**Kick-off: pallet-lifting mobile robot and its pallet dock**

Our warehouse customers move part-loaded pallets between packing lines and shipping, and can't find truck drivers for the night shift. They need an autonomous mobile robot that picks up a pallet, carries it and sets it down unattended, and a dock on which the pallet waits. Plan for 200 sets a year.

**Load.** 600 kg including the pallet, stacked up to 1,200 mm high, with its centre within 100 mm of the middle. The pallet is the 48 x 40 inch block type (1,219 x 1,016 mm, 160 mm high). It has bottom boards only along its two long edges, and two lengthwise pockets open from below.

**Duty**
- 1.2 m/s loaded. An 8-hour shift without charging, at 1 m/s on average and with about half the travel loaded.
- Pick-up stroke under 10 s, with the pallet raised at least 40 mm off its seat in the dock before it leaves.
- Turn on the spot, loaded, inside a 1.8 m circle.
- Start from rest against a 5 mm floor sill.
- Robot and load under 1,000 kg together, for the mezzanines.

**Dock.** Docks stand in a row at 1.5 m pitch. Fork trucks fill them, and may set a pallet down 40 mm off line to either side.

**Surroundings.** Dry indoor halls, IP20, with people on foot nearby. While a pallet is carried, no gap under it may close below the 25 mm that ISO 13854 asks for a finger. Stops follow IEC 60204-1, category 1.

**Cost.** Works cost of robot and dock under $25,000.

**Our shop.** We are a sheet-metal and welding shop with a small machining section. The press brake takes 1,250 mm, and the deburring tumbler takes pieces up to 300 mm. Stock comes in inch gauges.

The designer's answer:

**What 600 kg at shoulder height does**

The stack's centre lies about 1.1 m above the floor, so stopping and cornering govern the layout more than the weight does. I budget 250 kg for the robot. It may well come out nearer 300, so I use 300 where weight hurts and 250 where it helps. Loaded weight is then 900 kg, or 8.8 kN.

**Under the pallet, not behind it**

A fork carrier keeps its drive behind the load. Turning about an axle there, the pallet's far corners sweep a radius of √(1219² + 508²) = 1,321 mm, a circle of 2.6 m, and the limit is 1.8 m. So the robot drives under the pallet, with its drive axle below the middle. The bumper's corners then sweep 808 mm, a circle of 1.62 m.

The pallet must therefore wait high up. The lift housing's top is at 422 mm, and the dock's ledges are at 478. Two rails, 122 wide at 354 centres, rise into the pockets and take the deck boards at 616. The price is that only open-bottomed pallets fit: lowered rails still stand at 591 and would strike bottom cross boards.

**Keeping the drive wheels on the floor**

On a rigid chassis with four castors and two middle wheels, a 5 mm sill under the front castors lifts the drive wheels 2.5 mm, and the robot stalls. Sprung drive wheels lose too. To press with 42 percent of 8.8 kN they need 3.7 kN, more than the empty robot's 2.9 kN.

I use three rockers. Each side rocker carries a drive wheel 200 mm behind its pivot and a castor 298 mm ahead; a cross rocker carries both rear castors. With the load centred, the drive wheels then bear about 42 percent of the weight, full or empty.

The three pivots form a triangle, which costs side stability. Above them, load and robot have a mass moment of 600·950 + 250·120 = 600,000 kg·mm. With the load 100 mm aside, the chassis leans at 9.81·(600·73 + 250·173)/600,000 = 1.4 m/s², or at 1.2 if the pallet also lies 22 mm aside between the dock's guides. With the load 100 mm ahead, it tips forward at 9.81·(600·100 + 250·200)/600,000 = 1.8 m/s². The drives stop it at 1.2, the spring brakes alone at 1.4, and the controller holds cornering to 0.6. In reverse a stop unloads the drive wheels, so there it is held to 0.15, at 0.3 m/s.

**Wheel drive**

The sill sets the torque. With their wheels trailing, the front castors carry 32 percent of the weight, and a 100 mm castor wheel needs 0.48 of its load to climb 5 mm: 0.32·8,830·0.48 = 1,360 N, or 68 N·m a wheel plus about 9 for rolling. A 750 W, 2.4 N·m servo with a 20:1 planetary reducer gives 43 N·m lasting and 110 peak. Grip at friction 0.5 is 0.42·8,830·0.5 = 1,850 N. At 3,000 rpm the wheels could run at 1.57 m/s; I set 1.5.

Motors and reducers lie in line with the wheels, their ends 8.5 mm apart in the middle. Each wheel shaft runs in two 6205 bearings. In a stop in a bend, with the load aside, a tyre takes about 3.3 kN, which puts 3.3·52.5/35 = 5 kN on the outer bearing, under its 7.8 kN static rating. The wheel stands 60 mm outboard of the 12.7 mm rocker plate and twists it with 200 N·m, about 40 MPa.

**Lifting evenly with one motor**

Load, moving frame and friction come to about 6.5 kN. A scissor lift must fold into about 100 mm. With 400 mm arms its actuator starts at 6.5·cot 14.5° = 25 kN, and it fills the space over the electronics. Four ball screws, 25 x 5, share the same 6.5 kN and leave the middle open. Four synchronised servos would drive them, but the cost aim decides for one 400 W servo and a roller chain round all four.

The screws need 6,500·0.005/2π = 5.2 N·m together. The geared motor gives 1.27·20·0.9 = 23, so its drive limits the force to 18 kN, for the hard stops' sake. At 12 mm/s the 74 mm working stroke takes 6 s.

Four hardened 25 mm posts in ball bushes take side loads: 640 kg·1.4/4 = 224 N each, against 980 N rated. Ball screws run back, so the motor's spring brake holds the load: 1.5·20 = 30 N·m against 5.2. It does so through the single chain, with no second holding means. If the chain breaks, a carried pallet sinks 25 mm to the lift's lower stops. The housing is kept low for this: 478 - 25 - 422 = 31 mm is left over it for a finger, and 28 over its screws. With its top at 445 it would be 8.

Over the dock's ledges a broken chain would still drop a raised pallet by up to 52 mm and close the gap. So before release each screw must get its own spring brake, which the model that follows still lacks. With the load off centre a screw has to be held with about 2 N·m. To be worked out are a brake with enough reserve that passes the top plate's 64 mm holes, its room at the front, where the screws' axes lie only 32 mm from the inner webs, and its leads' way out of the open castor bays.

**Room for a finger**

A carried pallet travels 56 mm above the housing. A safety sensor stops the lift at 51 mm outside the dock. The lower part of the stroke is used only where the ledges hold the pallet.

**Making 200 a year**

At this volume press tools don't pay, so nearly everything is laser cut, folded and welded.
- **Chassis:** 4.76 mm S235, thick enough to tap M5 directly. Tabs in slots locate the plates, and the pivot holes are reamed after welding.
- **Covers:** folded 1.9 mm 5052 aluminium, with 10 x 8 screw slots that absorb the weldment's errors.
- **Lift base and frame:** 12.7 mm 6061 plate, which saves weight for the mezzanine limit.
- **Wheel hubs:** sand-cast iron, then turned.
- **Camera bezels:** moulded ABS, as their funnel can't be folded.

The deck's 1,230 mm edges just fit the brake. The dock's guides would not, so each side has two lengths of 771. Pieces with edges that a hand meets are brushed as flat blanks if they are too large for the tumbler.

**The dock**

Tube posts outside the pallet carry 4.76 mm ledges. Sloping guides catch a pallet up to 54 mm off line. A full pallet landing on the slope pries at the feet, so these are 12.7 mm S355, with floor anchors outboard. They reach inward under the robot's sides, 10 mm past the ledges' edges, so a standing pallet can't tip them. If they ended at the posts, a poorly set anchor could let a loaded side tip inward and drop the pallet. A landing on the slope still needs the anchors: it pulls each with 7 kN if the load is centred and friction is 0.4, and with about 12 if the load is 100 mm off centre and friction only 0.3. So every anchor is pull-tested on site to 14 kN before the first pallet. The shock of a pallet set down hard isn't in these pulls; it has to be worked out for anchors and feet before release. Over the feet the dock is 1,356 mm wide.

**Bought parts, leads and service**

Motors, reducers, twin-wheel castors, screws, bushes, battery, scanners and most controls are bought. Two 275° scanners at opposite corners look out through a slot round the body, 200 mm above the floor. The battery slides out sideways behind one cover.

Wheel and castor bays are open to the floor, so leads leave them through sealed glands or slit rubber curtains. The wheel motors' leads hang in a sagging run for the rockers' travel. No cable moves with the lift.

The order of assembly is: weld the chassis; pin in the finished rockers from below; fit the wheels through the side webs; bolt on the bench-built lift; lower in the wired electronics tray through the lift's windows; then battery, covers, deck and rails. The tray comes out the same way once rails and deck are off. A rocker drops out whole for a motor change.

**Check against the brief**

- **600 kg, 1,200 high, 100 mm off centre:** met by calculation, with cornering and reverse speed limited by the controller. Tyre grip on dusty floors is to be tested.
- **1.2 m/s:** met, 1.5.
- **8 hours:** missed once the battery has aged. New, it just lasts if the mean is 300 W (0.9·2,880 Wh/300 W = 8.6 h). The margin is thin, so this is to be tested. At 80 percent of its capacity it lasts 6.9 h, so the pack must grow to about 300·8/(0.9·0.8) = 3,330 Wh. Loaded at full speed without a pause, I estimate 5 to 6 h.
- **Stroke under 10 s:** met, 6 s.
- **40 mm off the dock's seat:** met, 52 above the ledges at the upper sensor. That is 7 above the guides' tops.
- **1.8 m circle:** met, 1.62.
- **5 mm sill from rest:** met by calculation with the load centred. With it 100 mm behind the middle, the rear castors need nearly all the grip there is, so this is to be tested. If the drive wheels slip, they need tyres with more grip.
- **1,000 kg:** met at about 900 (even 600 + 368 for robot and dock together is 968), though the robot is likely to miss its own 250 kg budget. To be weighed.
- **1.5 m dock pitch:** met, 1,356 mm.
- **40 mm off line:** met, 54.
- **25 mm finger gap:** missed over the dock's ledges, where a broken chain would drop a raised pallet and close the gap. Every set-down closes it there too, which the screws' brakes won't cure, so a way to keep fingers out must be found. Outside the dock it is met by calculation: 51 where the safety sensor trips, and 31 on the lower stops, 28 over the screws, whether the lift runs on or the chain breaks. The sag of stops, frame and pallet still has to be taken off that. The fall onto these stops with a full load is to be tested. The deck lies 5 mm under the pallet's middle blocks, but rises and sinks with them, so that gap doesn't close.
- **IP20 and category 1 stop:** provided for in covers and controls; to be tested.
- **People on foot nearby:** not shown. A stop from 1.5 m/s takes 1.5²/(2·1.2) = 0.94 m; reaction time and the scanners' fields are to be worked out, then tested.
- **$25,000:** not costed. One lift motor, folded sheet and bought castors serve it; the screws' four brakes add to it. The parts list must be priced before release.

The weak spots I accept are slow reversing and open-bottomed pallets only. That the dock needs its anchors when a pallet lands on the slope stays open until the shock is worked out, though each anchor is pull-tested. I don't accept the lift's single holding path.

design.py (build123d, millimetres) builds the pieces and their assembly, and ends with product, the parts list, where each made piece names the folder of its shop programs. Its other words: bodies: what moves as one, the first standing still; joins: how the copies of a body hold; joints: a tree, each at 0 in the pose drawn; stops: copies that meet at the end of a range; couples: gears, screws, belts and cables; rolls: how it runs on the floor; cables: drawn only; order: each copy with the way it comes from, and how far; show: about six seconds of the product at work; along: threaded on before the wire is fixed; carries: the load of its use; yearly: how many are made in a year; spec: the ratings, loads, sizes and flows of such a product; drives: what moves each axis; tools: tool points with their payload; tolerances: datums, sizes and fits that matter, by piece. Part 1 of 5:

FILE: design.py
"""Pallet-lifting autonomous mobile robot for 600 kg, in its pallet dock under a US pallet.

The robot drives out toward -y, so its own left is +x. The origin lies on the floor under the drive axle.
"""

import math

from build123d import *


# ---------------------------------------------------------------- stock, in the mill's inch gauges
SKIN_T = 1.52
COVER_T = 1.9
DECK_T = 2.28
RAIL_T = 2.66
BRACKET_T = 3.04
PLATE_T = 4.76  # tapped M5, it holds as much thread as an ISO 4032 nut
HEAVY_T = 6.35
PAD_T = 9.53
ARM_T = 12.7
BEND_R = {SKIN_T: 1.6, COVER_T: 2, DECK_T: 2.5, RAIL_T: 3, BRACKET_T: 3.5, PLATE_T: 5.5}  # inside radius by gauge
CORNER_RELIEF = 1  # a bend ends so far short of a box corner
CORNER_GAP = 0.3
CLEAR = {3: 3.4, 4: 4.5, 5: 5.5, 6: 6.6, 8: 9, 10: 11}  # clearance holes, ISO 273 medium
PITCH = {3: 0.5, 4: 0.7, 5: 0.8, 6: 1, 8: 1.25, 10: 1.5}
CAP_HEAD = {3: (5.5, 2.5), 4: (7, 3), 5: (8.5, 4), 6: (10, 5), 8: (13, 6), 10: (16, 8)}  # ISO 4762: head, key
LEAD_IN = 0.5
EDGE_BREAK = 0.3  # on the cut edges that a hand meets, brushed on the flat blank
SMALL_CONTOUR, SMALL_EDGE = 100, 5  # on folded pieces, screw holes and corner reliefs under these lengths are drawn without it

# ---------------------------------------------------------------- body
HALF_L = 700  # the rear half repeats the front
HALF_W = 460
NOSE_X = 370  # half the end face
FLANK_Y = 530  # where the cut corner meets the side
FLOOR_Z = 52  # top of the floor plate
BUMPER_OUT, BUMPER_W, BUMPER_H = 14, 26, 10
BUMPER_NOSE = 12  # so much rubber hangs in front of the floor plate's edge
SKIRT_Z = FLOOR_Z + BUMPER_H
SLOT_LOW, SLOT_HIGH = 178, 235  # the scanners look out between these heights
TOP_Z = 328  # top of the chassis
SEAM_X, SEAM = 213, 3
SEAM_Y = 460
SKIRT_LIP, BAND_LIP, COVER_TAB = 18, 32, 21
END_GAP, END_TONGUE, END_RELIEF = 5, (220, 1.5), 2  # under the lower end covers; the tongue below the hatch: width, and its gap
COVER_SLOT, COVER_WASHER = (10, 8), (15, 1.2)  # round each M5 cover screw, for 2.5 and 1.5 either way
COVER_STOP_L, COVER_STOP_GAP = 60, 1  # behind the lower covers' lips
TAB_SCREW = 12  # cover screws lie so far from the slot's floor and ceiling
LIP_SCREW = 22  # the band's top screws lie so far in from its face
END_SCREW_X, CORNER_SCREW_X, CORNER_SCREW_Y, CORNER_LIP_X = 130, 250, 485, 290
SIDE_SCREW_Y, WEB_SCREW_Y = (-380, 0, 380), (-380, -110, 110, 380)  # on top, and in the slot
FACE_Z = 277  # centre line of the sensors in the band
WINDOW_X, WINDOW_W, WINDOW_H, WINDOW_R = 291, 110, 48, 10
SLIT_W, SLIT_H, SLIT_DEPTH = 84, 14, 8
BEZEL_WALL, PANE_T, STUD_X = 2, 2, 62
BEZEL_ROOT_R = 2  # where the funnel's back meets the flange
CAMERA, CAMERA_SCREWS = (90, 25, 25), 45  # depth camera
SONAR_X, SONAR_D, EYE_D, EYE_LENS = 153, 28, 32, 18
PANEL_HOLE, PANEL_NOTCH, BARREL_D, BARREL_L = 22.3, (3.2, 24.1), 22, 30  # IEC 60947-5-1 panel hole
LIGHT_L, LIGHT_H = 160, 24
STOP_Z, STOP_COLLAR, STOP_COLLAR_T = 149, 48, 1.5
HATCH_W, HATCH_H, HATCH_Z, HATCH_GAP = 184, 50, 98, 0.6
HATCH_LIP = 13  # its pull lip stands so far out
CONTACT, CONTACT_X = (44, 30), (-58, 0, 58)  # charging contacts: plus, pilot, minus
CHARGING_Y, CHARGING_SCREWS, CHARGING_INSERT, STUD_HOLE = 660, (164, 24), 12, 24  # back of their block
MAGNET_D, MAGNET_T, MAGNET_X = 10, 3, 83
PANEL_Y, PANEL_SCREW, SWITCH_X = 665, (88, 630), 46  # service panel behind the hatch
MAIN_SWITCH, SWITCH_STUDS, RELEASE_SWITCH = (56, 46), [(-12, -17), (12, -17)], (30, 34)  # width and depth
VENT_L, VENT_W, VENT_PITCH, VENTS = 44, 5, 11, 9
ANTENNA_Y = 260
SCANNER_OUT, SCANNER_Z, SCANNER_SCREWS = 56, 140, 36  # its axis stands so far off the chassis's cut corner
SCANNER_NOTCH, SCANNER_FIX_Z, SCANNER_FIX = 70, 100, 28
SCANNER_H, SCANNER_NECK, COLLAR_W = 33, 62, 90

# ---------------------------------------------------------------- chassis
CORE_X, CORE_Y, CORE_CUT = 345, 600, 60  # outer faces of the welded box, and its cut corners
WEB_Y = 505  # side webs meet the end walls here
WEB_TOP = TOP_Z - PLATE_T
INNER_X = 145  # bay side of the inner webs
MID_Y = -130  # front face of the middle bulkhead
BAY = CORE_X - PLATE_T - INNER_X  # clear width of a rocker's bay
REAR_Y = CORE_Y - PLATE_T - BAY  # rear face of the rear bulkhead
LOW_WINDOW, HIGH_WINDOW = (72, 160), (250, 306)
GROMMET_HOLE, GROMMET_BORE, GROMMET_D, GROMMET_LIP, GROMMET_BARB = 26, 20, 32, 2, 27
POWER_D, MOTOR_D, SCANNER_LEAD_D, DATA_D, SIGNAL_D = 7, 8, 6, 5, 4  # the leads
GLAND_HOLE, GLAND_D, GLAND_T = 50, 58, 3  # cable entry plates, wherever leads leave a bay that is open to the floor
WEB_GLAND, BULKHEAD_GLAND, MOTOR_GLAND = (-160, 90), (290, 275), (188, 96)
POWER_BORES = {36: (SIGNAL_D, MOTOR_D, MOTOR_D, MOTOR_D, SIGNAL_D, DATA_D, POWER_D, POWER_D, SCANNER_LEAD_D), 14: (SIGNAL_D,) * 4}  # by their circle
MOTOR_SEATS = [((0, -12), MOTOR_D), ((0, -2), SIGNAL_D), ((0, 6), DATA_D), ((0, 14), DATA_D)]
SKIRT_LOOM_X, LOOM_W, TIE_Z = 85, (240, 80), 232  # the looms' windows: middle of the low ones, widths; tie holes lie under them
FLANK_LOOM_Y, FLANK_LOOM_W = (-80, 295), (80, 150)
TRIM_L, TRIM_WALL, TRIM_LEG = (216, 112, 56), 1.5, 7  # on their sills
CURTAIN_T, CURTAIN_LAP, CURTAIN_SLIT, CURTAIN_SEAT = 3, 12, 2.5, (62, 8)  # over the windows of the rear castors' bay; the leads lie in the seats
TENON_W, TENON_H, TENON_PLAY, TENON_RELIEF = 30, 4, 0.2, 0.6  # the plates' tabs locate them in each other's slots
WEB_TENON_Y, WALL_TENON_X, INNER_TENON_Y, BULKHEAD_TENON_X = (-440, -150, 270), (-200, 0, 200), (-520, -200), (-305, 0, 305)
OUTRIGGER_W, OUTRIGGER_END = 36, 8
FAN_Y, FAN_Z, FAN_SIZE, FAN_T, FAN_PITCH, FILTER_T = 150, 280, 60, 25, 50, 5
SOUNDER_Y, SOUNDER_PITCH = -480, 76
BATTERY, BATTERY_Y, BATTERY_SCREWS = (780, 230, 96), 274, 266
BATTERY_PLAY, BATTERY_KEY = 3, 18  # one cut corner lets the pack in one way only
BATTERY_PULL, BATTERY_GROOVE = 455, (16, 6)  # the catch runs in this groove and stops the pack while it still lies on its runners
FLAT_BAR, RUNNER_H, RUNNER_SPAN, GUIDE_BAR_L, OUTER_RUNNER_L = 25.4, 12.7, 150, 670, 94  # flat bar on edge; the runners carry the battery over the bumper
BATTERY_Z = FLOOR_Z + RUNNER_H + BATTERY[2] / 2
CATCH, CATCH_TONGUE, CATCH_AT = (44, 12), (12, 13.5), (BATTERY_Y + 70, 169.5)
JACK_PAD, JACK_PAD_Y = 50, (-180, 350)  # under the side webs, for toe jacks
TOP_WINDOW_W = 464
TRAY_Z, TRAY_L, TRAY_PLAY = 190, 506, 3  # with the deck off, the tray comes out through the windows of lift base and lift frame
TRAY_Y = (MID_Y + REAR_Y) / 2
TRAY_TOP = TRAY_Z + PLATE_T
TRAY_SCREW_X, TRAY_SCREW_Y = (142, 94), 245  # front and rear
LEDGE_LEG, LEDGE_WALL, LEDGE_L = 25.4, 4.76, 310
LUG, LUG_T = 12, 3.5  # mounting lugs of the electric units
# Pitch, depth and height of each kind of terminal, with its plug or cable lug on:
TERMINALS = {
    "stud": (20, 14, 14),  # M6, for 10 mm2 in an angled DIN 46234 lug
    "power": (24, 18, 16),  # two poles at 10.16, 76 A
    "motor": (34, 16, 16),  # four poles at 7.62, 41 A
    "supply": (13, 14, 10),  # two poles at 5.08, 16 A
    "signal": (17, 12, 10),  # two rows of four poles at 3.5
    "pair": (10, 12, 8),  # two poles at 3.5
    "wire": (6, 12, 8),  # one spring clamp
    "ethernet": (18, 14, 16),  # RJ45
    "usb": (19, 9, 16),  # type A
    "coax": (12, 10, 12),  # SMA
}
TERMINAL_EDGE, TERMINAL_BAND = 3, 24  # the rows lie so far from a unit's edges, and fins and lids so far
# Body length, width, height, fins, and the rows of terminals along its two edges.
UNITS = {
    "Servo drive": (116, 80, 38, 8, [{"power": 2, "motor": 1, "supply": 1}, {"signal": 4}]),
    "Computer": (170, 120, 58, 14, [{"ethernet": 4, "signal": 3, "supply": 1}, {"usb": 5, "signal": 2, "ethernet": 1}]),
    "Safety controller": (200, 60, 60, 0, [{"wire": 11, "supply": 1, "pair": 4, "signal": 2, "ethernet": 1}, {"signal": 8, "pair": 5}]),
    "Radio": (64, 60, 26, 0, [{"supply": 1, "ethernet": 1}, {"coax": 2}]),
    "Converter": (130, 70, 38, 10, [{"supply": 1}, {"supply": 9}]),
    "Brake module": (66, 44, 34, 0, [{"supply": 1, "signal": 1}, {"pair": 4}]),
    "Brake chopper": (90, 60, 34, 6, [{"power": 1}]),
    "Inertial unit": (44, 40, 16, 0, [{"supply": 1}, {"signal": 2}]),
    "Contactor": (52, 48, 58, 0, [{"stud": 2}, {"pair": 2}]),
    "Precharge relay": (32, 36, 34, 0, [{"wire": 2}, {"pair": 1}]),
    "Fuse block": (140, 104, 40, 0, [{"power": 3, "stud": 3}, {"supply": 2, "stud": 5}]),
}
TRAY_UNITS = {"Servo drive": [(74, -74), (-74, -74), (-74, 154)], "Computer": [(0, 322)], "Safety controller": [(-38, 228)], "Radio": [(-106, 2)], "Converter": [(-72, 73)],
              "Brake module": [(-14, 2)], "Brake chopper": [(92, 2)], "Inertial unit": [(114, 228)], "Contactor": [(80, 73)]}
# The power bay lies on the outside of the left side web, ahead of the wheel, behind the lower covers.
BAY_UNITS = {"Contactor": [(-460, 93), (-460, 146)], "Precharge relay": [(-220, 84)], "Fuse block": [(-334, 116)]}
BOARD, BOARD_AT, BOARD_HOLES, STANDOFF_H = (120, 80, 1.6), (80, 154), (110, 70), 10
PLUG_ROWS = {33: ("supply", "can in", "can out", "lift low", "lift high"), -33: ("safety", "right lights", "left lights", "fans", "sounder")}
BOARD_PLUGS = {name: (20 * (k - 2), y) for y, row in PLUG_ROWS.items() for k, name in enumerate(row)}

# ---------------------------------------------------------------- running gear
WHEEL_D, WHEEL_W, HUB_D = 200, 60, 170
AXLE_Z = WHEEL_D / 2
ROCKER_X = INNER_X + BAY / 2
CASTOR_Y = REAR_Y + BAY / 2
# The drive wheels keep 42 % of the laden weight. With 600 kg stacked 1200 high and 100 ahead of the middle, the chassis would tip forward
# over the side pivots at 1.8 m/s2; the drives stop it at 1.2 m/s2, the spring brakes alone at 1.4. With that load 100 aside it would lean at 1.4 m/s2.
# The controller holds cornering to 0.6 m/s2 going forward. In reverse, where a stop unloads the drive wheels, it holds it to 0.15, at 0.3 m/s.
PIVOT_Y, PIVOT_Z = -200, 130
ROCKER_TOP, ROCKER_BELLY, ROCKER_HEAD = 55, 45, 64  # about the pivot, and round the axle
HORN_FACE, HORN_BACK, HORN_TOP = 30, (50, 5), 138  # on the side rocker, over its pivot; its back at root and tip
SIDE_ROCK, CROSS_ROCK = 2.9, 2.05  # degrees to either buffer: 10 at the drive wheel
ROCKER_SLOT = (24, 5.7)  # in the middle bulkhead: width, and room over the arm; its top is the solid stop, 3 behind the buffer
PIN_D, PIN_PLAY, PIN_L, PIN_OUT = 25, 0.04, 222, 14
PIN_LEAD, PULLER, PULLER_TAP = 3, 8, 16  # its nose finds the bushes; a puller's thread in its outer end
KEEPER, KEEPER_HOLES, KEEPER_SEAT, KEEPER_SLOT = (60, 20), 36, 8.5, 5  # axle holder after DIN 15058, with M5 screws
TUBE_D, TUBE_SPIGOT, TUBE_BORE, TUBE_L = 41.275, 39, 27, 187.8  # the arm is welded against the spigot's shoulder
SHIM_T = 2  # DIN 988 rings, chosen from 1.5 to 2.5 to leave 0.2 to 0.6 of end play in the welded bay
SHIM_SEAT, SHIM_RIM = 35.3, 2.7  # they lie in grease in the tube's ends, and go up with the rocker
BUSH_D, BUSH_L, BUSH_FLANGE, BUSH_WALL = 28, 21.5, 35, 1.5
BUFFER_D, BUFFER_H, BUFFER_STUD, STOP_PLATE_W, STRIKE_PAD = 50, 20, 28, 70, 50
# Each strike pad: its lever from the pivot, the height of the edge that it lies on, and how far that edge is turned.
SIDE_BUFFERS, CROSS_BUFFERS = ((-230, ROCKER_TOP, 0), (110, HORN_FACE, 90)), ((-190, ROCKER_TOP, 0), (190, ROCKER_TOP, 0))
ARCH_X, ARCH_Y, ARCH_Z, ARCH_GAP = 227, 140, 218, 1  # outside of the wheel housing; its gap to the side web is filled with seam sealer
TUNNEL_Y, TUNNEL_Z, TUNNEL_ROOF = 68, 176, 182  # round the gearmotors
WHEEL_WAY, WHEEL_NOTCH_X, WHEEL_PULL = 104, 421, 85  # the wheel comes out through the side web, into a notch of the floor plate
DOOR_W, DOOR_TOP, DOOR_SCREWS, DOOR_SCREW_Z = 248, 175.5, (228, 70), 125
TONGUE_X, TONGUE_Y = 265, -175  # so much floor stays under the power loom, beside the rocker
CASTOR_D, CASTOR_W, CASTOR_HUB, CASTOR_SPACER, CASTOR_H, CASTOR_TRAIL = 100, 25, 26, 2, 128, 38  # twin wheels, which roll round each other as the castor swings
CASTOR_PLATE, CASTOR_HOLES, CASTOR_PLATE_T = (140, 110), (105, 80), 5
# Along the wheel's axle, from the face that carries the reducer:
CARRIER_D, CARRIER_FLANGE, CARRIER_NOSE, CARRIER_L = 120, 14, 76, 80
CARRIER_CIRCLE, REDUCER_CIRCLE, REDUCER_PILOT, REDUCER_FLANGE = 102, 104, 70, 10
MOUNT_X = ROCKER_X - ARM_T / 2 - CARRIER_FLANGE
WHEEL_BEARING, WHEEL_BEARING_AT = (25, 52, 15), (20, 55)  # 6205
BEARING_END = WHEEL_BEARING_AT[1] + WHEEL_BEARING[2]
CIRCLIP_D, CIRCLIP_T, CIRCLIP_SLOT, CARRIER_LIP = 55, 2, 2.15, 46  # DIN 472
SEAL_D, SEAL_W = 35, 7
SHAFT_END, SHAFT_END_D, SHAFT_THREAD, SHAFT_SHOULDER = -26, 20, 8, 32
SHAFT_PITCH, RELIEF_D, RELIEF_AT, RELIEF_W = 1.5, 22.7, 19.5, 3  # M25 x 1.5, DIN 76 relief
JOURNAL_D, BEARING_SEAT = WHEEL_BEARING[0] + 0.01, WHEEL_BEARING[1]  # k6 for the rings that turn, H7 for those that stand
SHAFT_FLANGE_D, SHAFT_FLANGE_AT, HUB_AT, HUB_WEB, HUB_RIM, HUB_PILOT, HUB_CIRCLE = 74, 82, 92, 10, 8, 32, 56
HUB_COLLAR, HUB_BOSS, HUB_DRAFT, HUB_CHAMFER = (174, 10), 80, 3, 1
TYRE_SEAT, BUSH_GRIP, SEAL_GRIP = HUB_D + 0.2, 0.06, 0.2  # press fits
WHEEL_AT = 80  # middle of the tyre
WHEEL_KEY, WHEEL_KEY_AT, KEY_W, KEY_DEPTH, KEY_TOP = 28, -10, 6, 3.5, 12.8  # DIN 6885 A 6 x 6 on 20
SPACER_D = 31.75
WHEEL_NUT, LIFT_NUT = (25, 38, 7), (20, 32, 6)  # DIN 981 KM5 and KM4
GEAR_RATIO = 20
# Servo motors: flange, bolt circle, screw, spigot, shaft, shaft length, case, brake, encoder.
WHEEL_MOTOR = (80, 90, 5, 70, 19, 35, 92, 32, 14)
LIFT_MOTOR = (60, 70, 4, 50, 14, 30, 80, 30, 14)
MOTOR_FLANGE_T, MOTOR_PLUG, ENCODER_PLUGS = 8, 14, 30
WHEEL_REDUCER, LIFT_REDUCER = (84, 80), (60, 75)  # diameter, length

# ---------------------------------------------------------------- lift
HOUSING_IN, HOUSING_Z, HOUSING_GAP = 8, 422, 1.5  # so low that a finger has room under a carried pallet even on the lower stops
HOUSING_H = HOUSING_Z - TOP_Z - COVER_T - HOUSING_GAP
HOUSING_VENT = (360, 4)  # in its lower edge at each end: the fans' air leaves here
HOUSING_POST_X, HOUSING_POST_D, HOUSING_POST_TAP = 400, 12.7, 12
HOUSING_POST_L = HOUSING_Z - COVER_T - TOP_Z
LABEL, LABEL_Y = (134, 64, 0.5), -655
DECK_W, DECK_L, DECK_Z, DECK_GAP = 654, 1230, 495, 4
DECK_SKIRT = 135  # still inside the housing at the upper stops, and clear of the top plate at the lower ones
RAIL_X, RAIL_W, RAIL_H, GRIP_T = 177, 122, 118, 3
RAIL_L, RAIL_FOOT_W, RAIL_SCREW_Y, RAIL_ACCESS = 1040, 36, (-495, 0, 495), 16
# Hard stops, from the height at which the rails touch the pallet. A carried pallet travels at that height, 56 above the housing, and 31 are left on the lower stops (ISO 13854 asks 25 for a finger).
# Outside the dock the safety controller stops the deck at TRAVEL_LIMIT; it goes lower only where the ledges take the pallet.
LIFT_DOWN, LIFT_UP, SENSOR_MARGIN, TRAVEL_LIMIT = -25, 55, 3, -5
# The lift's works
BASE_W, BASE_L = 590, 1020
BASE_TOP = TOP_Z + ARM_T
BASE_BOLTS = [(x, y) for x in (-270, 270) for y in (-440, -170, 170, 440)]
DOWELS, DOWEL_D, DOWEL_HOLE, DOWEL_L = [(270, -300), (-270, 60)], 10, 9.98, 20
LIFTING_EYES = [(x, y) for x in (-270, 270) for y in (-370, 370)]  # tapped for DIN 580 M10 eyebolts, by which the robot is hoisted
FRAME_W = 480
SERVICE_X, SERVICE_Y, SERVICE_NECK, SERVICE_R = 155, 310, 105, 12  # half sizes of the windows over the tray
FRAME_Z = DECK_Z - DECK_T - ARM_T
SCREW_Y, POST_X, POST_Y = 440, 160, 360  # close together, as the frame bends between them on a hard stop
SCREW_D, SCREW_LEAD, SCREW_L = 25, 5, 188
NUT_D, NUT_L, NUT_FLANGE, NUT_FLANGE_T, NUT_FLATS, NUT_CIRCLE = 40, 51, 62, 10, 48, 51  # DIN 69051 nut; the ball bush has the same bolt circle
LIFT_BEARING = (20, 47, 14)  # 7204
BLOCK_D, BLOCK_FLANGE, BLOCK_FLANGE_T, BLOCK_CIRCLE, BLOCK_LIP, BLOCK_FLOOR = 60, 88, 8, 73, 40, 4
BLOCK_TOP, CAP_GAP = BASE_TOP + BLOCK_FLANGE_T, 0.3  # the load keeps the bearings down; the cap stands clear of them
CHAIN_PITCH, ROLLER_D, TEETH, TOOTH_W = 9.525, 6.35, 15, 5.3  # ISO 606, 06B-1
PITCH_R = CHAIN_PITCH / 2 / math.sin(math.pi / TEETH)
SPROCKET_L, SPROCKET_HUB, SPROCKET_OD, SPROCKET_SCREW, LIFT_KEY = 25, 34, 49.7, 6, 20
CHAIN_Z = BLOCK_TOP + SPROCKET_L - TOOTH_W / 2
LIFT_MOTOR_Y, LIFT_REDUCER_CIRCLE, LIFT_REDUCER_PILOT, LIFT_SHAFT_D = -206.5, 52, 40, 14
MOTOR_PLATE, MOTOR_SLOTS, MOTOR_TAB = (160, 120), (132, 60), (50, 76, 28)  # the tab: width, reach, height
TENSION, SLACKEN = 28, 3  # the plate's travel, and how much of it lies toward slack; the rest takes up 1.5 % of chain wear
TENSION_Y = LIFT_MOTOR_Y + TENSION / 2 - SLACKEN
JACK_Z, JACK_GAP, JACK_SCREW_L, JACK_BRACKET_L, JACK_HOLES = 18, 8, 45, 60, [(-18, -16), (18, -16)]
CHAIN_W, CHAIN_H = 8.2, 10.72  # across and over the link plates
CHAIN_PIN, PIN_RELIEF = (3.28, 13.5), (4.6, 2.2)  # ISO 606; the pins' ends run free in a relief of the guides' floor
CHAIN_GUIDE_L, CHAIN_GUIDE_Y, CHAIN_GUIDE_W, CHAIN_GUIDE_FOOT, CHAIN_PLAY = 370, 190, 17, (28, 6), 0.4
CHAIN_GUIDE_HOLES = [(18, -110), (18, 110)]
POST_D, POST_PLAY, POST_SEAT, POST_TAP = 25, 0.03, 5, 22
BALL_BUSH_L, BALL_BUSH_FLANGE_T, STOP_WASHER_D = 59, 8, 40
BALL_BUSH_TOP = FRAME_Z + ARM_T + BALL_BUSH_FLANGE_T
POST_L = BALL_BUSH_TOP + LIFT_UP - BASE_TOP + POST_SEAT
SLEEVE_D, SLEEVE_BORE = 38.1, 25.4
SLEEVE_L = BALL_BUSH_TOP - BALL_BUSH_L + LIFT_DOWN - BASE_TOP
VANE_X, VANE_Z, VANE_W, VANE_SCREW = 246, (390, 379), 40, (222, 11)  # one tongue for each sensor
SENSOR_X, SENSOR_D, SENSOR_L, SENSOR_SCREW, SENSOR_LEAD_X = 262, 12, 45, (284, 20), 314
FLAG_W, FLAG_TOP = 28, 445  # beside the tongues, for the travel height sensor
SENSOR_Y, SENSOR_SLOT = (-VANE_W / 4, VANE_W / 4, (VANE_W + FLAG_W) / 2), 4
SENSOR_Z = (VANE_Z[0] + LIFT_DOWN + SENSOR_MARGIN, VANE_Z[1] + LIFT_UP - SENSOR_MARGIN, FLAG_TOP + TRAVEL_LIMIT)

# ---------------------------------------------------------------- dock and pallet
DOCK_L, DOCK_Y, DOCK_X = 1545, 72.5, 521  # length, its middle, and the posts' inner faces
DOCK_TUBE, POST_TUBE, BEAM_TUBE = (76.2, 50.8), (4.76, 7), (1.6, 3)  # outside; wall and corner radius
FOOT_T = 12.7
DOCK_H, DOCK_LEDGE_X, DOCK_PANEL_Z = 478, 428, 102
DOCK_OUT = DOCK_X + DOCK_TUBE[0] + SKIN_T
DOCK_UNDER = DOCK_H - PLATE_T
DOCK_POST_L, DOCK_BEAM_L = DOCK_UNDER - FOOT_T, DOCK_L - 2 * DOCK_TUBE[1]
DOCK_FOOT, DOCK_FOOT_X, ANCHOR_D, ANCHOR_X = (260, 70), 548, 14, 92  # the feet reach inward past the ledges' edges, under the robot's sides
GUIDE_BASE, GUIDE_TOP, GUIDE_H = 69, 36, 45
GUIDE_L = DOCK_L / 2 - COVER_T  # two lengths butt on each side, as the brake is 1250 long
PALLET_L, PALLET_W, PLANK_T, BLOCK_H, RUNNER_W = 1219, 1016, 22, 94, 94
END_BLOCK, MID_BLOCK, BLOCK_IN, PLANK_PITCH, PLANK_GAP, INNER_PLANKS = 160, 127, 1, 124, 12, 7

STANDING = (Align.CENTER, Align.CENTER, Align.MIN)
HALF_TURN = Rot(0, 0, 180)
FLIP = Rot(180, 0, 0)


# ================================================================ modelling aids
def octagon(x, y, nose, flank):
    return [(-nose, -y), (nose, -y), (x, -flank), (x, flank), (nose, y), (-nose, y), (-x, flank), (-x, -flank)]


BODY = octagon(HALF_W, HALF_L, NOSE_X, FLANK_Y)
CORE = octagon(CORE_X, CORE_Y, CORE_X - CORE_CUT, CORE_Y - CORE_CUT)


def upright(origin, outward):
    """A plane on an upright face: z out of it, y up."""
    return Plane(origin, x_dir=Vector(0, 0, 1).cross(Vector(outward)), z_dir=outward)


def ring(circle, count, start=0):
    """Points on a bolt circle."""
    turns = [math.radians(start + 360 * k / count) for k in range(count)]
    return [(circle / 2 * math.cos(a), circle / 2 * math.sin(a)) for a in turns]


def grid(across, along, x=0, y=0):
    return [(x + i * across / 2, y + j * along / 2) for i in (-1, 1) for j in (-1, 1)]


def inset(corners, by):
    """The corners of a counter-clockwise outline whose edges have moved in: by one distance, or each by its own."""
    by = by if isinstance(by, list) else [by] * len(corners)
    points = [Vector(c) for c in corners]
    ways = [(b - a).normalized() for a, b in zip(points, points[1:] + points[:1])]
    return [p + (ways[k] * by[k - 1] - ways[k - 1] * by[k]) / ways[k - 1].cross(ways[k]).Z for k, p in enumerate(points)]


def outline(corners, plane=Plane.XY, radius=0):
    with BuildSketch(plane) as sketch:
        with BuildLine():
            Polyline(*corners, close=True)
        make_face()
        if radius:
            fillet(sketch.vertices(), radius)
    return sketch.sketch


def half_section(profile):
    """A turned piece's section from (diameter, z) points."""
    return outline([(d / 2, z) for d, z in profile], Plane.XZ)


def sheet_section(path, t, plane):
    """The section of bent sheet: path is one face, with sharp corners; the metal lies to its left."""
    points = [Vector(p) for p in path]
    ways = [(b - a).normalized() for a, b in zip(points, points[1:])]
    left = [Vector(-w.Y, w.X) for w in ways]
    back = [p + (a + b) * t / (1 + a.dot(b)) for p, a, b in zip(points, left[:1] + left, left + left[-1:])]
    with BuildSketch(plane) as sketch:
        with BuildLine():
            Polyline(*points, *back[::-1], close=True)
        make_face()
        for k in range(1, len(points) - 1):
            outer, inner = (points[k], back[k]) if ways[k - 1].cross(ways[k]).Z > 0 else (back[k], points[k])
            fillet(sketch.vertices().sort_by_distance(outer)[0], BEND_R[t] + t)
            fillet(sketch.vertices().sort_by_distance(inner)[0], BEND_R[t])
    return sketch.sketch


def holes(points, d, plane=Plane.XY, depth=2 * ARM_T):
    """Round holes that reach depth to either side of the plane."""
    with Locations(*[plane.location * Pos(*p) for p in points]):
        Cylinder(d / 2, 2 * depth, mode=Mode.SUBTRACT)


def windows(spans, radius, plane=Plane.XY, depth=2 * ARM_T):
    """Round-cornered openings, each ((x0, x1), (y0, y1))."""
    with BuildSketch(plane) as sketch:
        for (x0, x1), (y0, y1) in spans:
            with Locations(((x0 + x1) / 2, (y0 + y1) / 2)):
                RectangleRounded(abs(x1 - x0), abs(y1 - y0), radius)
    extrude(sketch.sketch, depth, both=True, mode=Mode.SUBTRACT)


def about(middle, size):
    return (middle - size / 2, middle + size / 2)


def paired(spans):
    """Each opening with its twin across x = 0."""
    return [((side * x0, side * x1), y) for (x0, x1), y in spans for side in (1, -1)]


def screw_slots(points, plane):
    """Slots for cover screws, long in the plane's x."""
    windows([(about(x, COVER_SLOT[0]), about(y, COVER_SLOT[1])) for x, y in points], CLEAR[5] / 2, plane)


def mortises(points, size, plane=Plane.XY):
    """Slots for tabs of that section, with relieved corners."""
    across, along = [length + TENON_PLAY for length in size]
    with BuildSketch(plane) as sketch:
        with Locations(*points):
            Rectangle(across, along)
            with GridLocations(across - TENON_RELIEF, along - TENON_RELIEF, 2, 2):
                Circle(TENON_RELIEF)
    extrude(sketch.sketch, 2 * PLATE_T, both=True, mode=Mode.SUBTRACT)


def tenons(places, plane):
    """Tabs on the upper and lower edge of a chassis plate, whose face lies on the plane."""
    with BuildSketch(plane) as sketch:
        with Locations(*[(u, z) for u in places for z in (FLOOR_Z, WEB_TOP)]):
            Rectangle(TENON_W, 2 * TENON_H)
    extrude(sketch.sketch, -PLATE_T)


def block(x, y, z, mode=Mode.ADD):
    with Locations((sum(x) / 2, sum(y) / 2, sum(z) / 2)):
        Box(abs(x[1] - x[0]), abs(y[1] - y[0]), abs(z[1] - z[0]), mode=mode)


def disc(d, z0, z1, mode=Mode.ADD):
    with Locations((0, 0, (z0 + z1) / 2)):
        Cylinder(d / 2, abs(z1 - z0), mode=mode)


def hexagon(flats, z):
    with BuildSketch(Plane.XY.offset(z)) as sketch:
        RegularPolygon(flats / 2, 6, major_radius=False)
    return sketch.sketch


def flange(a, b, z, way, t, height, lip=0):
    """A flange on the edge a to b of a level sheet, whose outside lies at z; it folds up (way 1) or down, with a return lip."""
    start, end = (b, a) if way > 0 else (a, b)
    along, bend = (end - start).normalized(), BEND_R[t] + t
    plane = Plane((start.X, start.Y, z), x_dir=Vector(0, 0, way).cross(along), z_dir=along)
    path = [(-t, 0), (bend, 0), (bend, height)] + [(bend - lip, height)] * bool(lip)
    extrude(sheet_section(path, t, plane), (end - start).length, dir=along)


def folded_tray(corners, walls, z, way, t, height, lip=0, tabs=(), back=()):
    """A level sheet with its outside at z. The edges in walls fold to one side and close their corners, those in tabs
    fold to the other; those in back are only cut back. A hairline stays open at each corner."""
    count, bend = len(corners), BEND_R[t] + t
    base = inset(corners, [bend if k in (*walls, *tabs, *back) else 0 for k in range(count)])
    ways = [(base[(k + 1) % count] - p).normalized() for k, p in enumerate(base)]
    extrude(outline(base, Plane.XY.offset(z)), t, dir=(0, 0, way))
    for k in (*walls, *tabs):
        before, after = (k - 1) % count, (k + 1) % count
        relief = [CORNER_RELIEF * (j in walls) + bend * (j in back) for j in (before, after)]
        a, b = base[k] + ways[k] * relief[0], base[after] - ways[k] * relief[1]
        if k in tabs:
            flange(a, b, z + way * t, -way, t, COVER_TAB + t)
            continue
        flange(a, b, z, way, t, height, lip)
        ears = [(j in walls) * (BEND_R[t] * math.tan(math.radians(ways[k].get_angle(ways[j])) / 2) - CORNER_GAP / 2) for j in (before, after)]
        a, b, out = base[k] - ways[k] * ears[0], base[after] + ways[k] * ears[1], ways[k].cross(Vector(0, 0, 1))
        wall = [a + out * BEND_R[t], a + out * bend, b + out * bend, b + out * BEND_R[t]]
        extrude(outline(wall, Plane.XY.offset(z + way * bend)), height - bend * (2 if lip else 1), dir=(0, 0, way))
    for k in walls:
        if lip and (k - 1) % count in walls:  # the lips meet in a mitre
            inward = Vector(0, 0, 1).cross(ways[k] + ways[k - 1])
            with Locations(Plane((base[k].X, base[k].Y, z + way * height), x_dir=inward, z_dir=(0, 0, 1))):
                Box(2 * lip, CORNER_RELIEF, 3 * t, align=(Align.MIN, Align.CENTER, Align.CENTER), mode=Mode.SUBTRACT)


def break_plate_edges(plate, size):
    """Chamfers all edges on the two sides of a flat plate. Size 0 leaves them as the laser cuts them."""
    if size:
        chamfer(plate.faces().sort_by(SortBy.AREA)[-2:].edges(), size)


def break_edges(sheet, t, size):
    """The same for folded sheet: the edges between its two sides and its cut faces."""
    if size:
        cut_faces = sheet.faces().filter_by(lambda face: face.area < t * face.outer_wire().length / 2)
        cut_edges = set(cut_faces.edges())
        contours = (sheet.faces() - cut_faces).wires().filter_by(lambda wire: wire.length > SMALL_CONTOUR)
        chamfer(contours.edges().filter_by(lambda edge: edge in cut_edges and edge.length > SMALL_EDGE), size)


FRONT = upright((0, -HALF_L, 0), (0, -1, 0))
SIDE = upright((HALF_W, 0, 0), (1, 0, 0))
CUT_CORNER = upright(((NOSE_X + HALF_W) / 2, -(HALF_L + FLANK_Y) / 2, 0), (HALF_L - FLANK_Y, NOSE_X - HALF_W, 0))
OTHER_CORNER = upright((-CUT_CORNER.origin.X, CUT_CORNER.origin.Y, 0), (-CUT_CORNER.z_dir.X, CUT_CORNER.z_dir.Y, 0))
CORE_FRONT = upright((0, -CORE_Y, 0), (0, -1, 0))
CORE_SIDE = upright((CORE_X, 0, 0), (1, 0, 0))
CORE_CORNER = upright((CORE_X - CORE_CUT / 2, CORE_CUT / 2 - CORE_Y, 0), (1, -1, 0))
TAB_Z = (SLOT_LOW + TAB_SCREW, SLOT_HIGH - TAB_SCREW)
KEEPER_Y = KEEPER_SEAT + KEEPER[1] / 2 + 0.1
SCREWS_AT = [(RAIL_X, -SCREW_Y), (RAIL_X, SCREW_Y), (-RAIL_X, SCREW_Y), (-RAIL_X, -SCREW_Y)]
POSTS_AT = grid(2 * POST_X, 2 * POST_Y)
RAIL_SCREWS_AT = [(x, y) for x in (RAIL_X, -RAIL_X) for y in RAIL_SCREW_Y]
HOUSING_POSTS_AT = [(x, y) for x in (HOUSING_POST_X, -HOUSING_POST_X) for y in SIDE_SCREW_Y]
END_LIP_AT = [(x, side * (HALF_L - LIP_SCREW)) for side in (-1, 1) for x in (-CORNER_LIP_X, -END_SCREW_X, END_SCREW_X, CORNER_LIP_X)]
SIDE_LIP_AT = [(side * (HALF_W - LIP_SCREW), y) for side in (-1, 1) for y in SIDE_SCREW_Y]
LIP_SCREWS_AT = END_LIP_AT + SIDE_LIP_AT
UNIT_SCREWS_AT, BAY_SCREWS_AT = [[(x + side * (UNITS[name][0] + LUG) / 2, y) for name, places in units.items() for x, y in places for side in (-1, 1)] for units in (TRAY_UNITS, BAY_UNITS)]
TRAY_SCREWS_AT = [(side * x, y) for x, y in zip(TRAY_SCREW_X, about(TRAY_Y, 2 * TRAY_SCREW_Y)) for side in (-1, 1)]
DOOR_SCREWS_AT = grid(*DOOR_SCREWS, 0, DOOR_SCREW_Z)
CHARGING_BACK = upright((0, -CHARGING_Y, HATCH_Z), (0, 1, 0))
POWER_SEATS = [seat for circle, bores in POWER_BORES.items() for seat in zip(ring(circle, len(bores)), bores)]
FLOOR_SCREWS_AT = grid(2 * PANEL_SCREW[0], 2 * PANEL_SCREW[1]) + [(x, PANEL_SCREW[1]) for x in about(0, CONTACT_X[2])]
SOUNDER_SCREWS_AT = [(x, SOUNDER_Y) for x in about(0, SOUNDER_PITCH)]
BASE_SCREWS_AT = [(SENSOR_SCREW[0], y) for y in about(0, 2 * SENSOR_SCREW[1])]
VANE_SCREWS_AT = [(VANE_SCREW[0], y) for y in about(0, 2 * VANE_SCREW[1])]
JACK_Y = LIFT_MOTOR_Y - MOTOR_TAB[1] - JACK_GAP
JACK_FIXINGS_AT = [(x, JACK_Y + y) for x, y in JACK_HOLES]
GUIDE_SCREWS_AT = [(side * (RAIL_X + PITCH_R + x), middle + y) for side in (1, -1) for middle in about(0, 2 * CHAIN_GUIDE_Y) for x, y in CHAIN_GUIDE_HOLES]
NUT_HOLES = ring(NUT_CIRCLE, 4, 45) + ring(NUT_CIRCLE, 2)


def round_each(centres, circle, count=4, start=45):
    return [(x + u, y + v) for x, y in centres for u, v in ring(circle, count, start)]


def over_pad(lever, edge, turn, rock):
    """A stop plate's place about its rocker's pivot: the strike pad meets the buffer at the end of the range."""
    rock = math.radians(rock)
    return Rot(0, 0, turn) * Pos(lever, (abs(lever) + STRIKE_PAD / 2) * math.sin(rock) + (edge + HEAVY_T) * math.cos(rock) + BUFFER_H)


# ================================================================ chassis: one weldment
def stop_mortises(pivot, plane, buffers, rock):
    """The stop plates' tabs lie in these, and their shoulders set the bay's width."""
    for buffer in buffers:
        mortises([(0, PAD_T / 2)], (TENON_W, PAD_T), Plane(plane.location * Pos(pivot, PIVOT_Z) * over_pad(*buffer, rock)))


def deck_mortises():
    """In floor plate and top plate, for the tabs of all upright plates."""
    webs = [(side * (x - PLATE_T / 2), y) for x, places in ((CORE_X, WEB_TENON_Y), (INNER_X, INNER_TENON_Y)) for y in places for side in (-1, 1)]
    walls = [(x, y) for x in WALL_TENON_X for y in about(0, 2 * CORE_Y - PLATE_T)]
    bulkheads = [(x, y) for x in BULKHEAD_TENON_X for y in (MID_Y + PLATE_T / 2, REAR_Y - PLATE_T / 2)]
    mortises(webs, (PLATE_T, TENON_W))
    mortises(walls + bulkheads, (TENON_W, PLATE_T))


def make_floor_plate(edge_break=EDGE_BREAK):
    """Open under the rockers, which go in from below; the bumper wraps its edge."""
    inner, arch_x, arch_y = inset(CORE, PLATE_T), ARCH_X + COVER_T, ARCH_Y - COVER_T
    front_bays = [(arch_x, -TUNNEL_Y), (arch_x, MID_Y), (INNER_X, MID_Y), (INNER_X, inner[1].Y), inner[1], inner[2], (inner[2].X, TONGUE_Y), (TONGUE_X, TONGUE_Y),
                  (TONGUE_X, -WHEEL_WAY), (WHEEL_NOTCH_X, -WHEEL_WAY), (WHEEL_NOTCH_X, WHEEL_WAY), (ARCH_X, WHEEL_WAY), (ARCH_X, arch_y)]
    with BuildPart() as plate:
        extrude(outline(inset(BODY, BUMPER_NOSE - BUMPER_OUT), radius=10), PLATE_T, dir=(0, 0, -1))
        across = [(-Vector(p).X, Vector(p).Y) for p in front_bays[::-1]]
        extrude(outline(front_bays + across, radius=3), PLATE_T, both=True, mode=Mode.SUBTRACT)
        extrude(outline([(inner[3].X, REAR_Y), *inner[3:7], (inner[6].X, REAR_Y)], radius=3), PLATE_T, both=True, mode=Mode.SUBTRACT)
        deck_mortises()
        holes([(0, SOUNDER_Y)], 50)
        break_plate_edges(plate, edge_break)
        holes(SOUNDER_SCREWS_AT, 4)
        holes(FLOOR_SCREWS_AT, 5)
    return plate.part


def pivot_holes(x, plane, keeper=True):
    holes([(x, PIVOT_Z)], PIN_D, plane)
    if keeper:
        holes([(u, PIVOT_Z + KEEPER_Y) for u in about(x, KEEPER_HOLES)], 5, plane)


def keyed_section(across, up, key):
    """The battery's outline, with its upper front corner cut."""
    (x0, x1), (y0, y1) = across, up
    return [(x0, y0), (x1, y0), (x1, y1), (x0 + key, y1), (x0, y1 - key)]


def make_side_web():
    """Closed beside the castor; a door closes it beside the wheel. The two webs hold the battery's ends, and the left one carries the power bay."""
    battery_window = keyed_section(about(BATTERY_Y, BATTERY[1] + 2 * BATTERY_PLAY), about(BATTERY_Z + 1, BATTERY[2] + BATTERY_PLAY), BATTERY_KEY)
    with BuildPart() as web:
        block((0, PLATE_T), (-WEB_Y, WEB_Y), (FLOOR_Z, WEB_TOP))
        tenons(WEB_TENON_Y, Plane.YZ.offset(PLATE_T))
        stop_mortises(PIVOT_Y, Plane.YZ, SIDE_BUFFERS, SIDE_ROCK)
        windows([(about(*window), HIGH_WINDOW) for window in zip(FLANK_LOOM_Y, FLANK_LOOM_W)], 12, Plane.YZ)
        extrude(outline(battery_window, Plane.YZ, 4), PLATE_T, both=True, mode=Mode.SUBTRACT)
        holes([(0, AXLE_Z)], 2 * WHEEL_WAY, Plane.YZ)
        block((0, PLATE_T), about(0, 2 * WHEEL_WAY), (0, AXLE_Z), Mode.SUBTRACT)
        holes([CATCH_AT, *[(y, BATTERY_Z) for y in about(BATTERY_Y, BATTERY_SCREWS)], *DOOR_SCREWS_AT], 5, Plane.YZ)
        holes([WEB_GLAND], GLAND_HOLE, Plane.YZ)
        holes(BAY_SCREWS_AT, 4, Plane.YZ)
        holes([(FAN_Y, FAN_Z)], FAN_SIZE - 4, Plane.YZ)
        holes(grid(FAN_PITCH, FAN_PITCH, FAN_Y, FAN_Z), 4, Plane.YZ)
        holes([(y, z) for y in (-CORNER_SCREW_Y, *WEB_SCREW_Y, CORNER_SCREW_Y) for z in TAB_Z], 5, Plane.YZ)
        pivot_holes(PIVOT_Y, Plane.YZ)
    return web.part


def make_end_wall():
    """The rear one carries the cross rocker's pin and stop plates."""
    path = [(-CORE_X, -WEB_Y), CORE[7], *CORE[:3], (CORE_X, -WEB_Y)]
    with BuildPart() as wall:
        extrude(sheet_section(path, PLATE_T, Plane.XY.offset(FLOOR_Z)), WEB_TOP - FLOOR_Z, dir=(0, 0, 1))
        tenons(WALL_TENON_X, CORE_FRONT)
        stop_mortises(0, CORE_FRONT, CROSS_BUFFERS, CROSS_ROCK)
        windows([(about(0, LOOM_W[0]), HIGH_WINDOW), *paired([(about(SKIRT_LOOM_X, LOOM_W[1]), LOW_WINDOW)])], 12, CORE_FRONT)
        holes([(side * x, z) for side in (-1, 1) for x in (END_SCREW_X, CORNER_SCREW_X) for z in TAB_Z], 5, CORE_FRONT)
        holes([(x, SCANNER_FIX_Z) for x in about(0, SCANNER_FIX)], 5, CORE_CORNER)
        pivot_holes(0, CORE_FRONT)
    return wall.part


def make_inner_web():
    with BuildPart() as web:
        block((0, PLATE_T), (PLATE_T - CORE_Y, MID_Y), (FLOOR_Z, WEB_TOP))
        tenons(INNER_TENON_Y, Plane.YZ.offset(PLATE_T))
        stop_mortises(PIVOT_Y, Plane.YZ, SIDE_BUFFERS, SIDE_ROCK)
        pivot_holes(PIVOT_Y, Plane.YZ, keeper=False)
    return web.part


def bulkhead_blank():
    block(about(0, 2 * (CORE_X - PLATE_T)), (0, PLATE_T), (FLOOR_Z, WEB_TOP))
    tenons(BULKHEAD_TENON_X, Plane.XZ)
    windows([(about(0, LOOM_W[0]), HIGH_WINDOW)], 12, Plane.XZ)
    holes([(side * x, TIE_Z) for side in (-1, 1) for x in (30, SKIRT_LOOM_X)], CLEAR[6], Plane.XZ)


def make_middle_bulkhead():
    with BuildPart() as bulkhead:
        bulkhead_blank()
        windows([(about(0, LOOM_W[0]), LOW_WINDOW)], 12, Plane.XZ)
        windows(paired([(about(ROCKER_X, ROCKER_SLOT[0]), (0, PIVOT_Z + ROCKER_TOP + ROCKER_SLOT[1]))]), 4, Plane.XZ)
        holes([BULKHEAD_GLAND], GLAND_HOLE, Plane.XZ)
    return bulkhead.part


def make_rear_bulkhead():
    with BuildPart() as bulkhead:
        bulkhead_blank()
        stop_mortises(0, Plane.XZ, CROSS_BUFFERS, CROSS_ROCK)
        pivot_holes(0, Plane.XZ, keeper=False)
    return bulkhead.part


def make_top_plate():
    """Its outriggers carry the band's lips and the lift housing."""
    with BuildPart() as plate:
        with BuildSketch():
            Polygon(*CORE, align=None)
            with Locations(*[(side * x, 0) for side in (-1, 1) for x in (END_SCREW_X, CORNER_LIP_X)]):
                RectangleRounded(OUTRIGGER_W, 2 * (HALF_L - OUTRIGGER_END), 5)
            with Locations(*[(0, y) for y in SIDE_SCREW_Y]):
                RectangleRounded(2 * (HALF_W - OUTRIGGER_END), OUTRIGGER_W, 5)
        extrude(amount=-PLATE_T)
        windows([(about(0, TOP_WINDOW_W), about(TRAY_Y, TRAY_L + 4)), ((-115, 115), (-565, -145))], 6)
        windows([((-125, 125), (450, 500)), *paired([((192, 250), (-390, -150))])], 12)  # the lift base covers these
        deck_mortises()
        holes(SCREWS_AT, BLOCK_D + 4)
        holes([p for p in POSTS_AT if p[1] < 0], 26)
        holes(BASE_BOLTS + LIFTING_EYES, 12.7)
        holes(DOWELS[:1], DOWEL_D + 0.2)
        with BuildSketch():  # the second dowel only clocks the lift
            with Locations(DOWELS[1]):
                SlotOverall(DOWEL_D + 4, DOWEL_D + 0.2, rotation=math.degrees(math.atan2(DOWELS[1][1] - DOWELS[0][1], DOWELS[1][0] - DOWELS[0][0])))
        extrude(amount=-PLATE_T, mode=Mode.SUBTRACT)
        holes([(SENSOR_LEAD_X, 0)], GROMMET_HOLE)
        holes(HOUSING_POSTS_AT, CLEAR[5])
        holes(LIP_SCREWS_AT, 5)
    return plate.part


def make_stop_plate():
    """Spans a rocker's bay and carries one buffer."""
    with BuildPart() as plate:
        Box(STOP_PLATE_W, BAY, PAD_T, align=STANDING)
        Box(TENON_W, BAY + 2 * TENON_H, PAD_T, align=STANDING)
        holes([(0, 0)], 10)
    return plate.part


def square_pad(size):
    with BuildPart() as pad:
        with BuildSketch():
            RectangleRounded(size, size, 4)
        extrude(amount=HEAVY_T)
    return pad.part


def make_jack_pad():
    return square_pad(JACK_PAD)


def wheel_housing():
    """Roof, inner wall and rear wall; bulkhead, side web and wheel door close it. The gearmotor's opening leads into the tunnel."""
    x, y = CORE_X - PLATE_T - ARCH_GAP, MID_Y + PLATE_T
    folded_tray([(ARCH_X, y), (x, y), (x, ARCH_Y), (ARCH_X, ARCH_Y)], [2, 3], ARCH_Z, -1, COVER_T, ARCH_Z - FLOOR_Z)
    windows([(about(0, 2 * TUNNEL_Y), (-TUNNEL_Z, TUNNEL_Z))], CARRIER_D / 2, Plane.YZ.offset(ARCH_X))


def make_left_wheel_housing():
    with BuildPart() as housing:
        wheel_housing()
    return housing.part


def make_right_wheel_housing():
    with BuildPart() as housing:
        wheel_housing()
        mirror(about=Plane.YZ, mode=Mode.REPLACE)
    return housing.part

def make_motor_tunnel():
    """From one wheel housing to the other: it shuts the electrics off from the floor. Behind the motors a hand reaches their plugs from below."""
    front = -TUNNEL_Y - COVER_T
    with BuildPart() as tunnel:
        extrude(sheet_section([(ARCH_Y, FLOOR_Z), (ARCH_Y, TUNNEL_ROOF), (front, TUNNEL_ROOF), (front, FLOOR_Z)], COVER_T, Plane.YZ), ARCH_X, both=True)
        holes([(x, MOTOR_GLAND[1]) for x in about(0, 2 * MOTOR_GLAND[0])], GLAND_HOLE, Plane.XY.offset(TUNNEL_ROOF))
    return tunnel.part


def make_wheel_door():
    """Closes the side web and the floor plate's notch; its lip is the lower side cover's stop. With cover and door off and the robot
    on its jack pads, the wheel is unscrewed, drawn into the notch and tipped out over the bumper."""
    lip = HALF_W - SKIRT_LIP - COVER_STOP_GAP
    with BuildPart() as door:
        extrude(sheet_section([(CORE_X, DOOR_TOP), (CORE_X, FLOOR_Z), (lip, FLOOR_Z), (lip, FLOOR_Z + FLAT_BAR)], BRACKET_T, Plane.XZ), DOOR_W / 2, both=True)
        holes(DOOR_SCREWS_AT, CLEAR[5] + 0.5, CORE_SIDE)
    return door.part


def curtain(width, window, slit_z, seats):
    """Rubber sheet over a loom's window. The plugs are pushed through its slit, and the leads lie side by side in its seats."""
    with BuildPart() as sheet:
        with BuildSketch():
            RectangleRounded(width + 2 * CURTAIN_LAP, window[1] - window[0] + 2 * CURTAIN_LAP, 5)
        extrude(amount=CURTAIN_T)
        z = slit_z - sum(window) / 2
        windows([(about(0, width - 10), about(z, CURTAIN_SLIT)), *[(about(x, w), about(z, CURTAIN_SEAT[1])) for x, w in seats]], 1)
    return sheet.part


def make_long_curtain():
    return curtain(LOOM_W[0], HIGH_WINDOW, FACE_Z, [(0, 3 * SIGNAL_D), *[(x, CURTAIN_SEAT[0]) for x in about(0, 2 * SKIRT_LOOM_X)]])


def make_short_curtain():
    return curtain(LOOM_W[1], LOW_WINDOW, HATCH_Z, [(0, CURTAIN_SEAT[0])])


LEDGE_HOLES = [(x, TRAY_Y - TRAY_SCREW_Y - MID_Y - PLATE_T) for x, y in TRAY_SCREWS_AT]


def make_tray_ledge():
    """Equal angle; its heel lies on the x axis, the tray on its face at z = 0."""
    with BuildPart() as ledge:
        block(about(0, LEDGE_L), (0, LEDGE_LEG), (0, LEDGE_WALL))
        block(about(0, LEDGE_L), (0, LEDGE_WALL), (0, LEDGE_LEG))
        holes(LEDGE_HOLES, 5)
    return ledge.part


def flat_bar(length, height):
    with BuildPart() as bar:
        Box(length, HEAVY_T, height)
    return bar.part


def make_battery_guide():
    return flat_bar(GUIDE_BAR_L, FLAT_BAR)


def make_battery_runner():
    return flat_bar(GUIDE_BAR_L, RUNNER_H)


def make_outer_runner():
    """Carries the battery on from the side web to the bumper."""
    return flat_bar(OUTER_RUNNER_L, RUNNER_H)


def make_battery_catch():
    """Its tongue hangs in the battery's groove; with its screw out, the pack can be lifted away."""
    with BuildPart() as catch:
        with BuildSketch():
            RectangleRounded(*CATCH, 3)
            RectangleRounded(*CATCH_TONGUE, 2, align=(Align.CENTER, Align.MAX))
        extrude(amount=BRACKET_T)
        holes([(0, 0)], CLEAR[5])
    return catch.part


def make_cover_stop():
    """Takes a kick on the lower covers, which are screwed at the top only."""
    return flat_bar(COVER_STOP_L, FLAT_BAR)


def make_weld_nut():
    with BuildPart() as nut:
        extrude(hexagon(17, 0), 8)
        disc(12.5, -1.2, 0)
        disc(10, -2, 8, Mode.SUBTRACT)
    return nut.part


def make_electronics_tray():
    (front, rear), (wide, shoulder, neck) = about(TRAY_Y, TRAY_L), [size - TRAY_PLAY for size in (SERVICE_X, SERVICE_Y, SERVICE_NECK)]
    half = [(wide, front), (wide, shoulder), (neck, shoulder), (neck, rear)]
    on_tray = Plane((0, -TRAY_Y, 0))
    with BuildPart() as tray:
        extrude(outline(half + [(-x, y) for x, y in half[::-1]], on_tray, SERVICE_R - TRAY_PLAY), PLATE_T, dir=(0, 0, 1))
        holes(TRAY_SCREWS_AT, CLEAR[5], on_tray)
        holes(UNIT_SCREWS_AT, 4, on_tray)
        holes(grid(*BOARD_HOLES, *BOARD_AT), 3, on_tray)
    return tray.part


def make_control_board():
    with BuildPart() as board:
        with BuildSketch():
            Rectangle(*BOARD[:2])
            with GridLocations(*BOARD_HOLES, 2, 2):
                Circle(1.6, mode=Mode.SUBTRACT)
        extrude(amount=BOARD[2])
    return board.part


def key_notches(across, z, plane):
    """They keep switches from turning in their panel holes."""
    windows([(about(x, PANEL_NOTCH[0]), (z, z + PANEL_NOTCH[1] - PANEL_HOLE / 2)) for x in across], 0.4, plane)


def make_service_panel():
    """Carries the main switch, the brake release switch and the service socket behind the hatch."""
    path = [(-PANEL_Y, HATCH_Z + 26), (-PANEL_Y, FLOOR_Z), (12 - PANEL_SCREW[1], FLOOR_Z)]
    with BuildPart() as panel:
        extrude(sheet_section(path, BRACKET_T, Plane.YZ), PANEL_SCREW[0] + 14, both=True)
        face = upright((0, -PANEL_Y, 0), (0, -1, 0))
        holes([(x, HATCH_Z) for x in (-SWITCH_X, 0, SWITCH_X)], PANEL_HOLE, face)
        key_notches((SWITCH_X, 0), HATCH_Z, face)
        holes([p for p in FLOOR_SCREWS_AT if p[1] < 0], CLEAR[5], Plane.XY.offset(FLOOR_Z))
    return panel.part


def make_charging_bracket():
    """Backs the charging block over its whole width and leads the charger's push into the floor plate."""
    path = [(-CHARGING_Y, HATCH_Z + HATCH_H / 2), (-CHARGING_Y, FLOOR_Z), (12 - PANEL_SCREW[1], FLOOR_Z)]
    with BuildPart() as bracket:
        extrude(sheet_section(path, BRACKET_T, Plane.YZ), PANEL_SCREW[0] + 14, both=True)
        holes([(x, 0) for x in CONTACT_X], STUD_HOLE, CHARGING_BACK)
        holes(grid(*CHARGING_SCREWS), CLEAR[5], CHARGING_BACK)
        holes([(x, -y) for x, y in FLOOR_SCREWS_AT if y > 0], CLEAR[5], Plane.XY.offset(FLOOR_Z))
    return bracket.part


def make_scanner_bracket():
    """The wall lies at y = 0, the scanner's seat at z = 0."""
    fix = SCANNER_FIX_Z - SCANNER_Z
    with BuildPart() as bracket:
        extrude(sheet_section([(0, fix - 14), (0, 0), (-SCANNER_OUT - 20, 0)], BRACKET_T, Plane.YZ), 30, both=True)
        holes([(x, -SCANNER_OUT) for x in about(0, SCANNER_SCREWS)], CLEAR[5])
        holes([(x, fix) for x in about(0, SCANNER_FIX)], CLEAR[5], Plane.XZ)
    return bracket.part


def make_scanner_collar():
    """Lies on the scanner's body and closes the corner cover's notch behind the hood."""
    with BuildPart() as collar:
        block(about(0, COLLAR_W), (0, SCANNER_OUT - 1), (0, CURTAIN_T))
        holes([(0, 0)], SCANNER_NECK)
    return collar.part


# ================================================================ covers
def cover_blank(corners, walls, upper, tabs, back=(), gap=0):
    """The sheet forms the slot's floor or ceiling, its walls the outside; its tabs are screwed to the chassis in the slot."""
    if upper:
        folded_tray(corners, walls, SLOT_HIGH, 1, COVER_T, TOP_Z + COVER_T - SLOT_HIGH, BAND_LIP, tabs, back)
    else:
        folded_tray(corners, walls, SLOT_LOW, -1, COVER_T, SLOT_LOW - SKIRT_Z - gap, SKIRT_LIP, tabs, back)
    if upper:
        screw_slots(END_LIP_AT, Plane.XY.offset(TOP_Z))
        screw_slots([(y, x) for x, y in SIDE_LIP_AT], Plane.YX.offset(-TOP_Z))


def end_cover(upper):
    x = SEAM_X - SEAM / 2
    cover_blank([(-x, -HALF_L), (x, -HALF_L), (x, -CORE_Y), (-x, -CORE_Y)], [0], upper, [2], gap=END_GAP)
    screw_slots([(x, TAB_Z[upper]) for x in about(0, 2 * END_SCREW_X)], CORE_FRONT)


def side_cover(upper):
    y = SEAM_Y - SEAM / 2
    cover_blank([(HALF_W, -y), (HALF_W, y), (CORE_X, y), (CORE_X, -y)], [0], upper, [2])
    screw_slots([(y, TAB_Z[upper]) for y in WEB_SCREW_Y], CORE_SIDE)


def corner_cover(upper):
    x, y = SEAM_X + SEAM / 2, SEAM_Y + SEAM / 2
    cover_blank([(x, -HALF_L), BODY[1], BODY[2], (HALF_W, -y), (CORE_X, -y), CORE[2], CORE[1], (x, -CORE_Y)], [0, 1, 2], upper, [4, 6], [5])
    screw_slots([(CORNER_SCREW_X, TAB_Z[upper])], CORE_FRONT)
    screw_slots([(-CORNER_SCREW_Y, TAB_Z[upper])], CORE_SIDE)
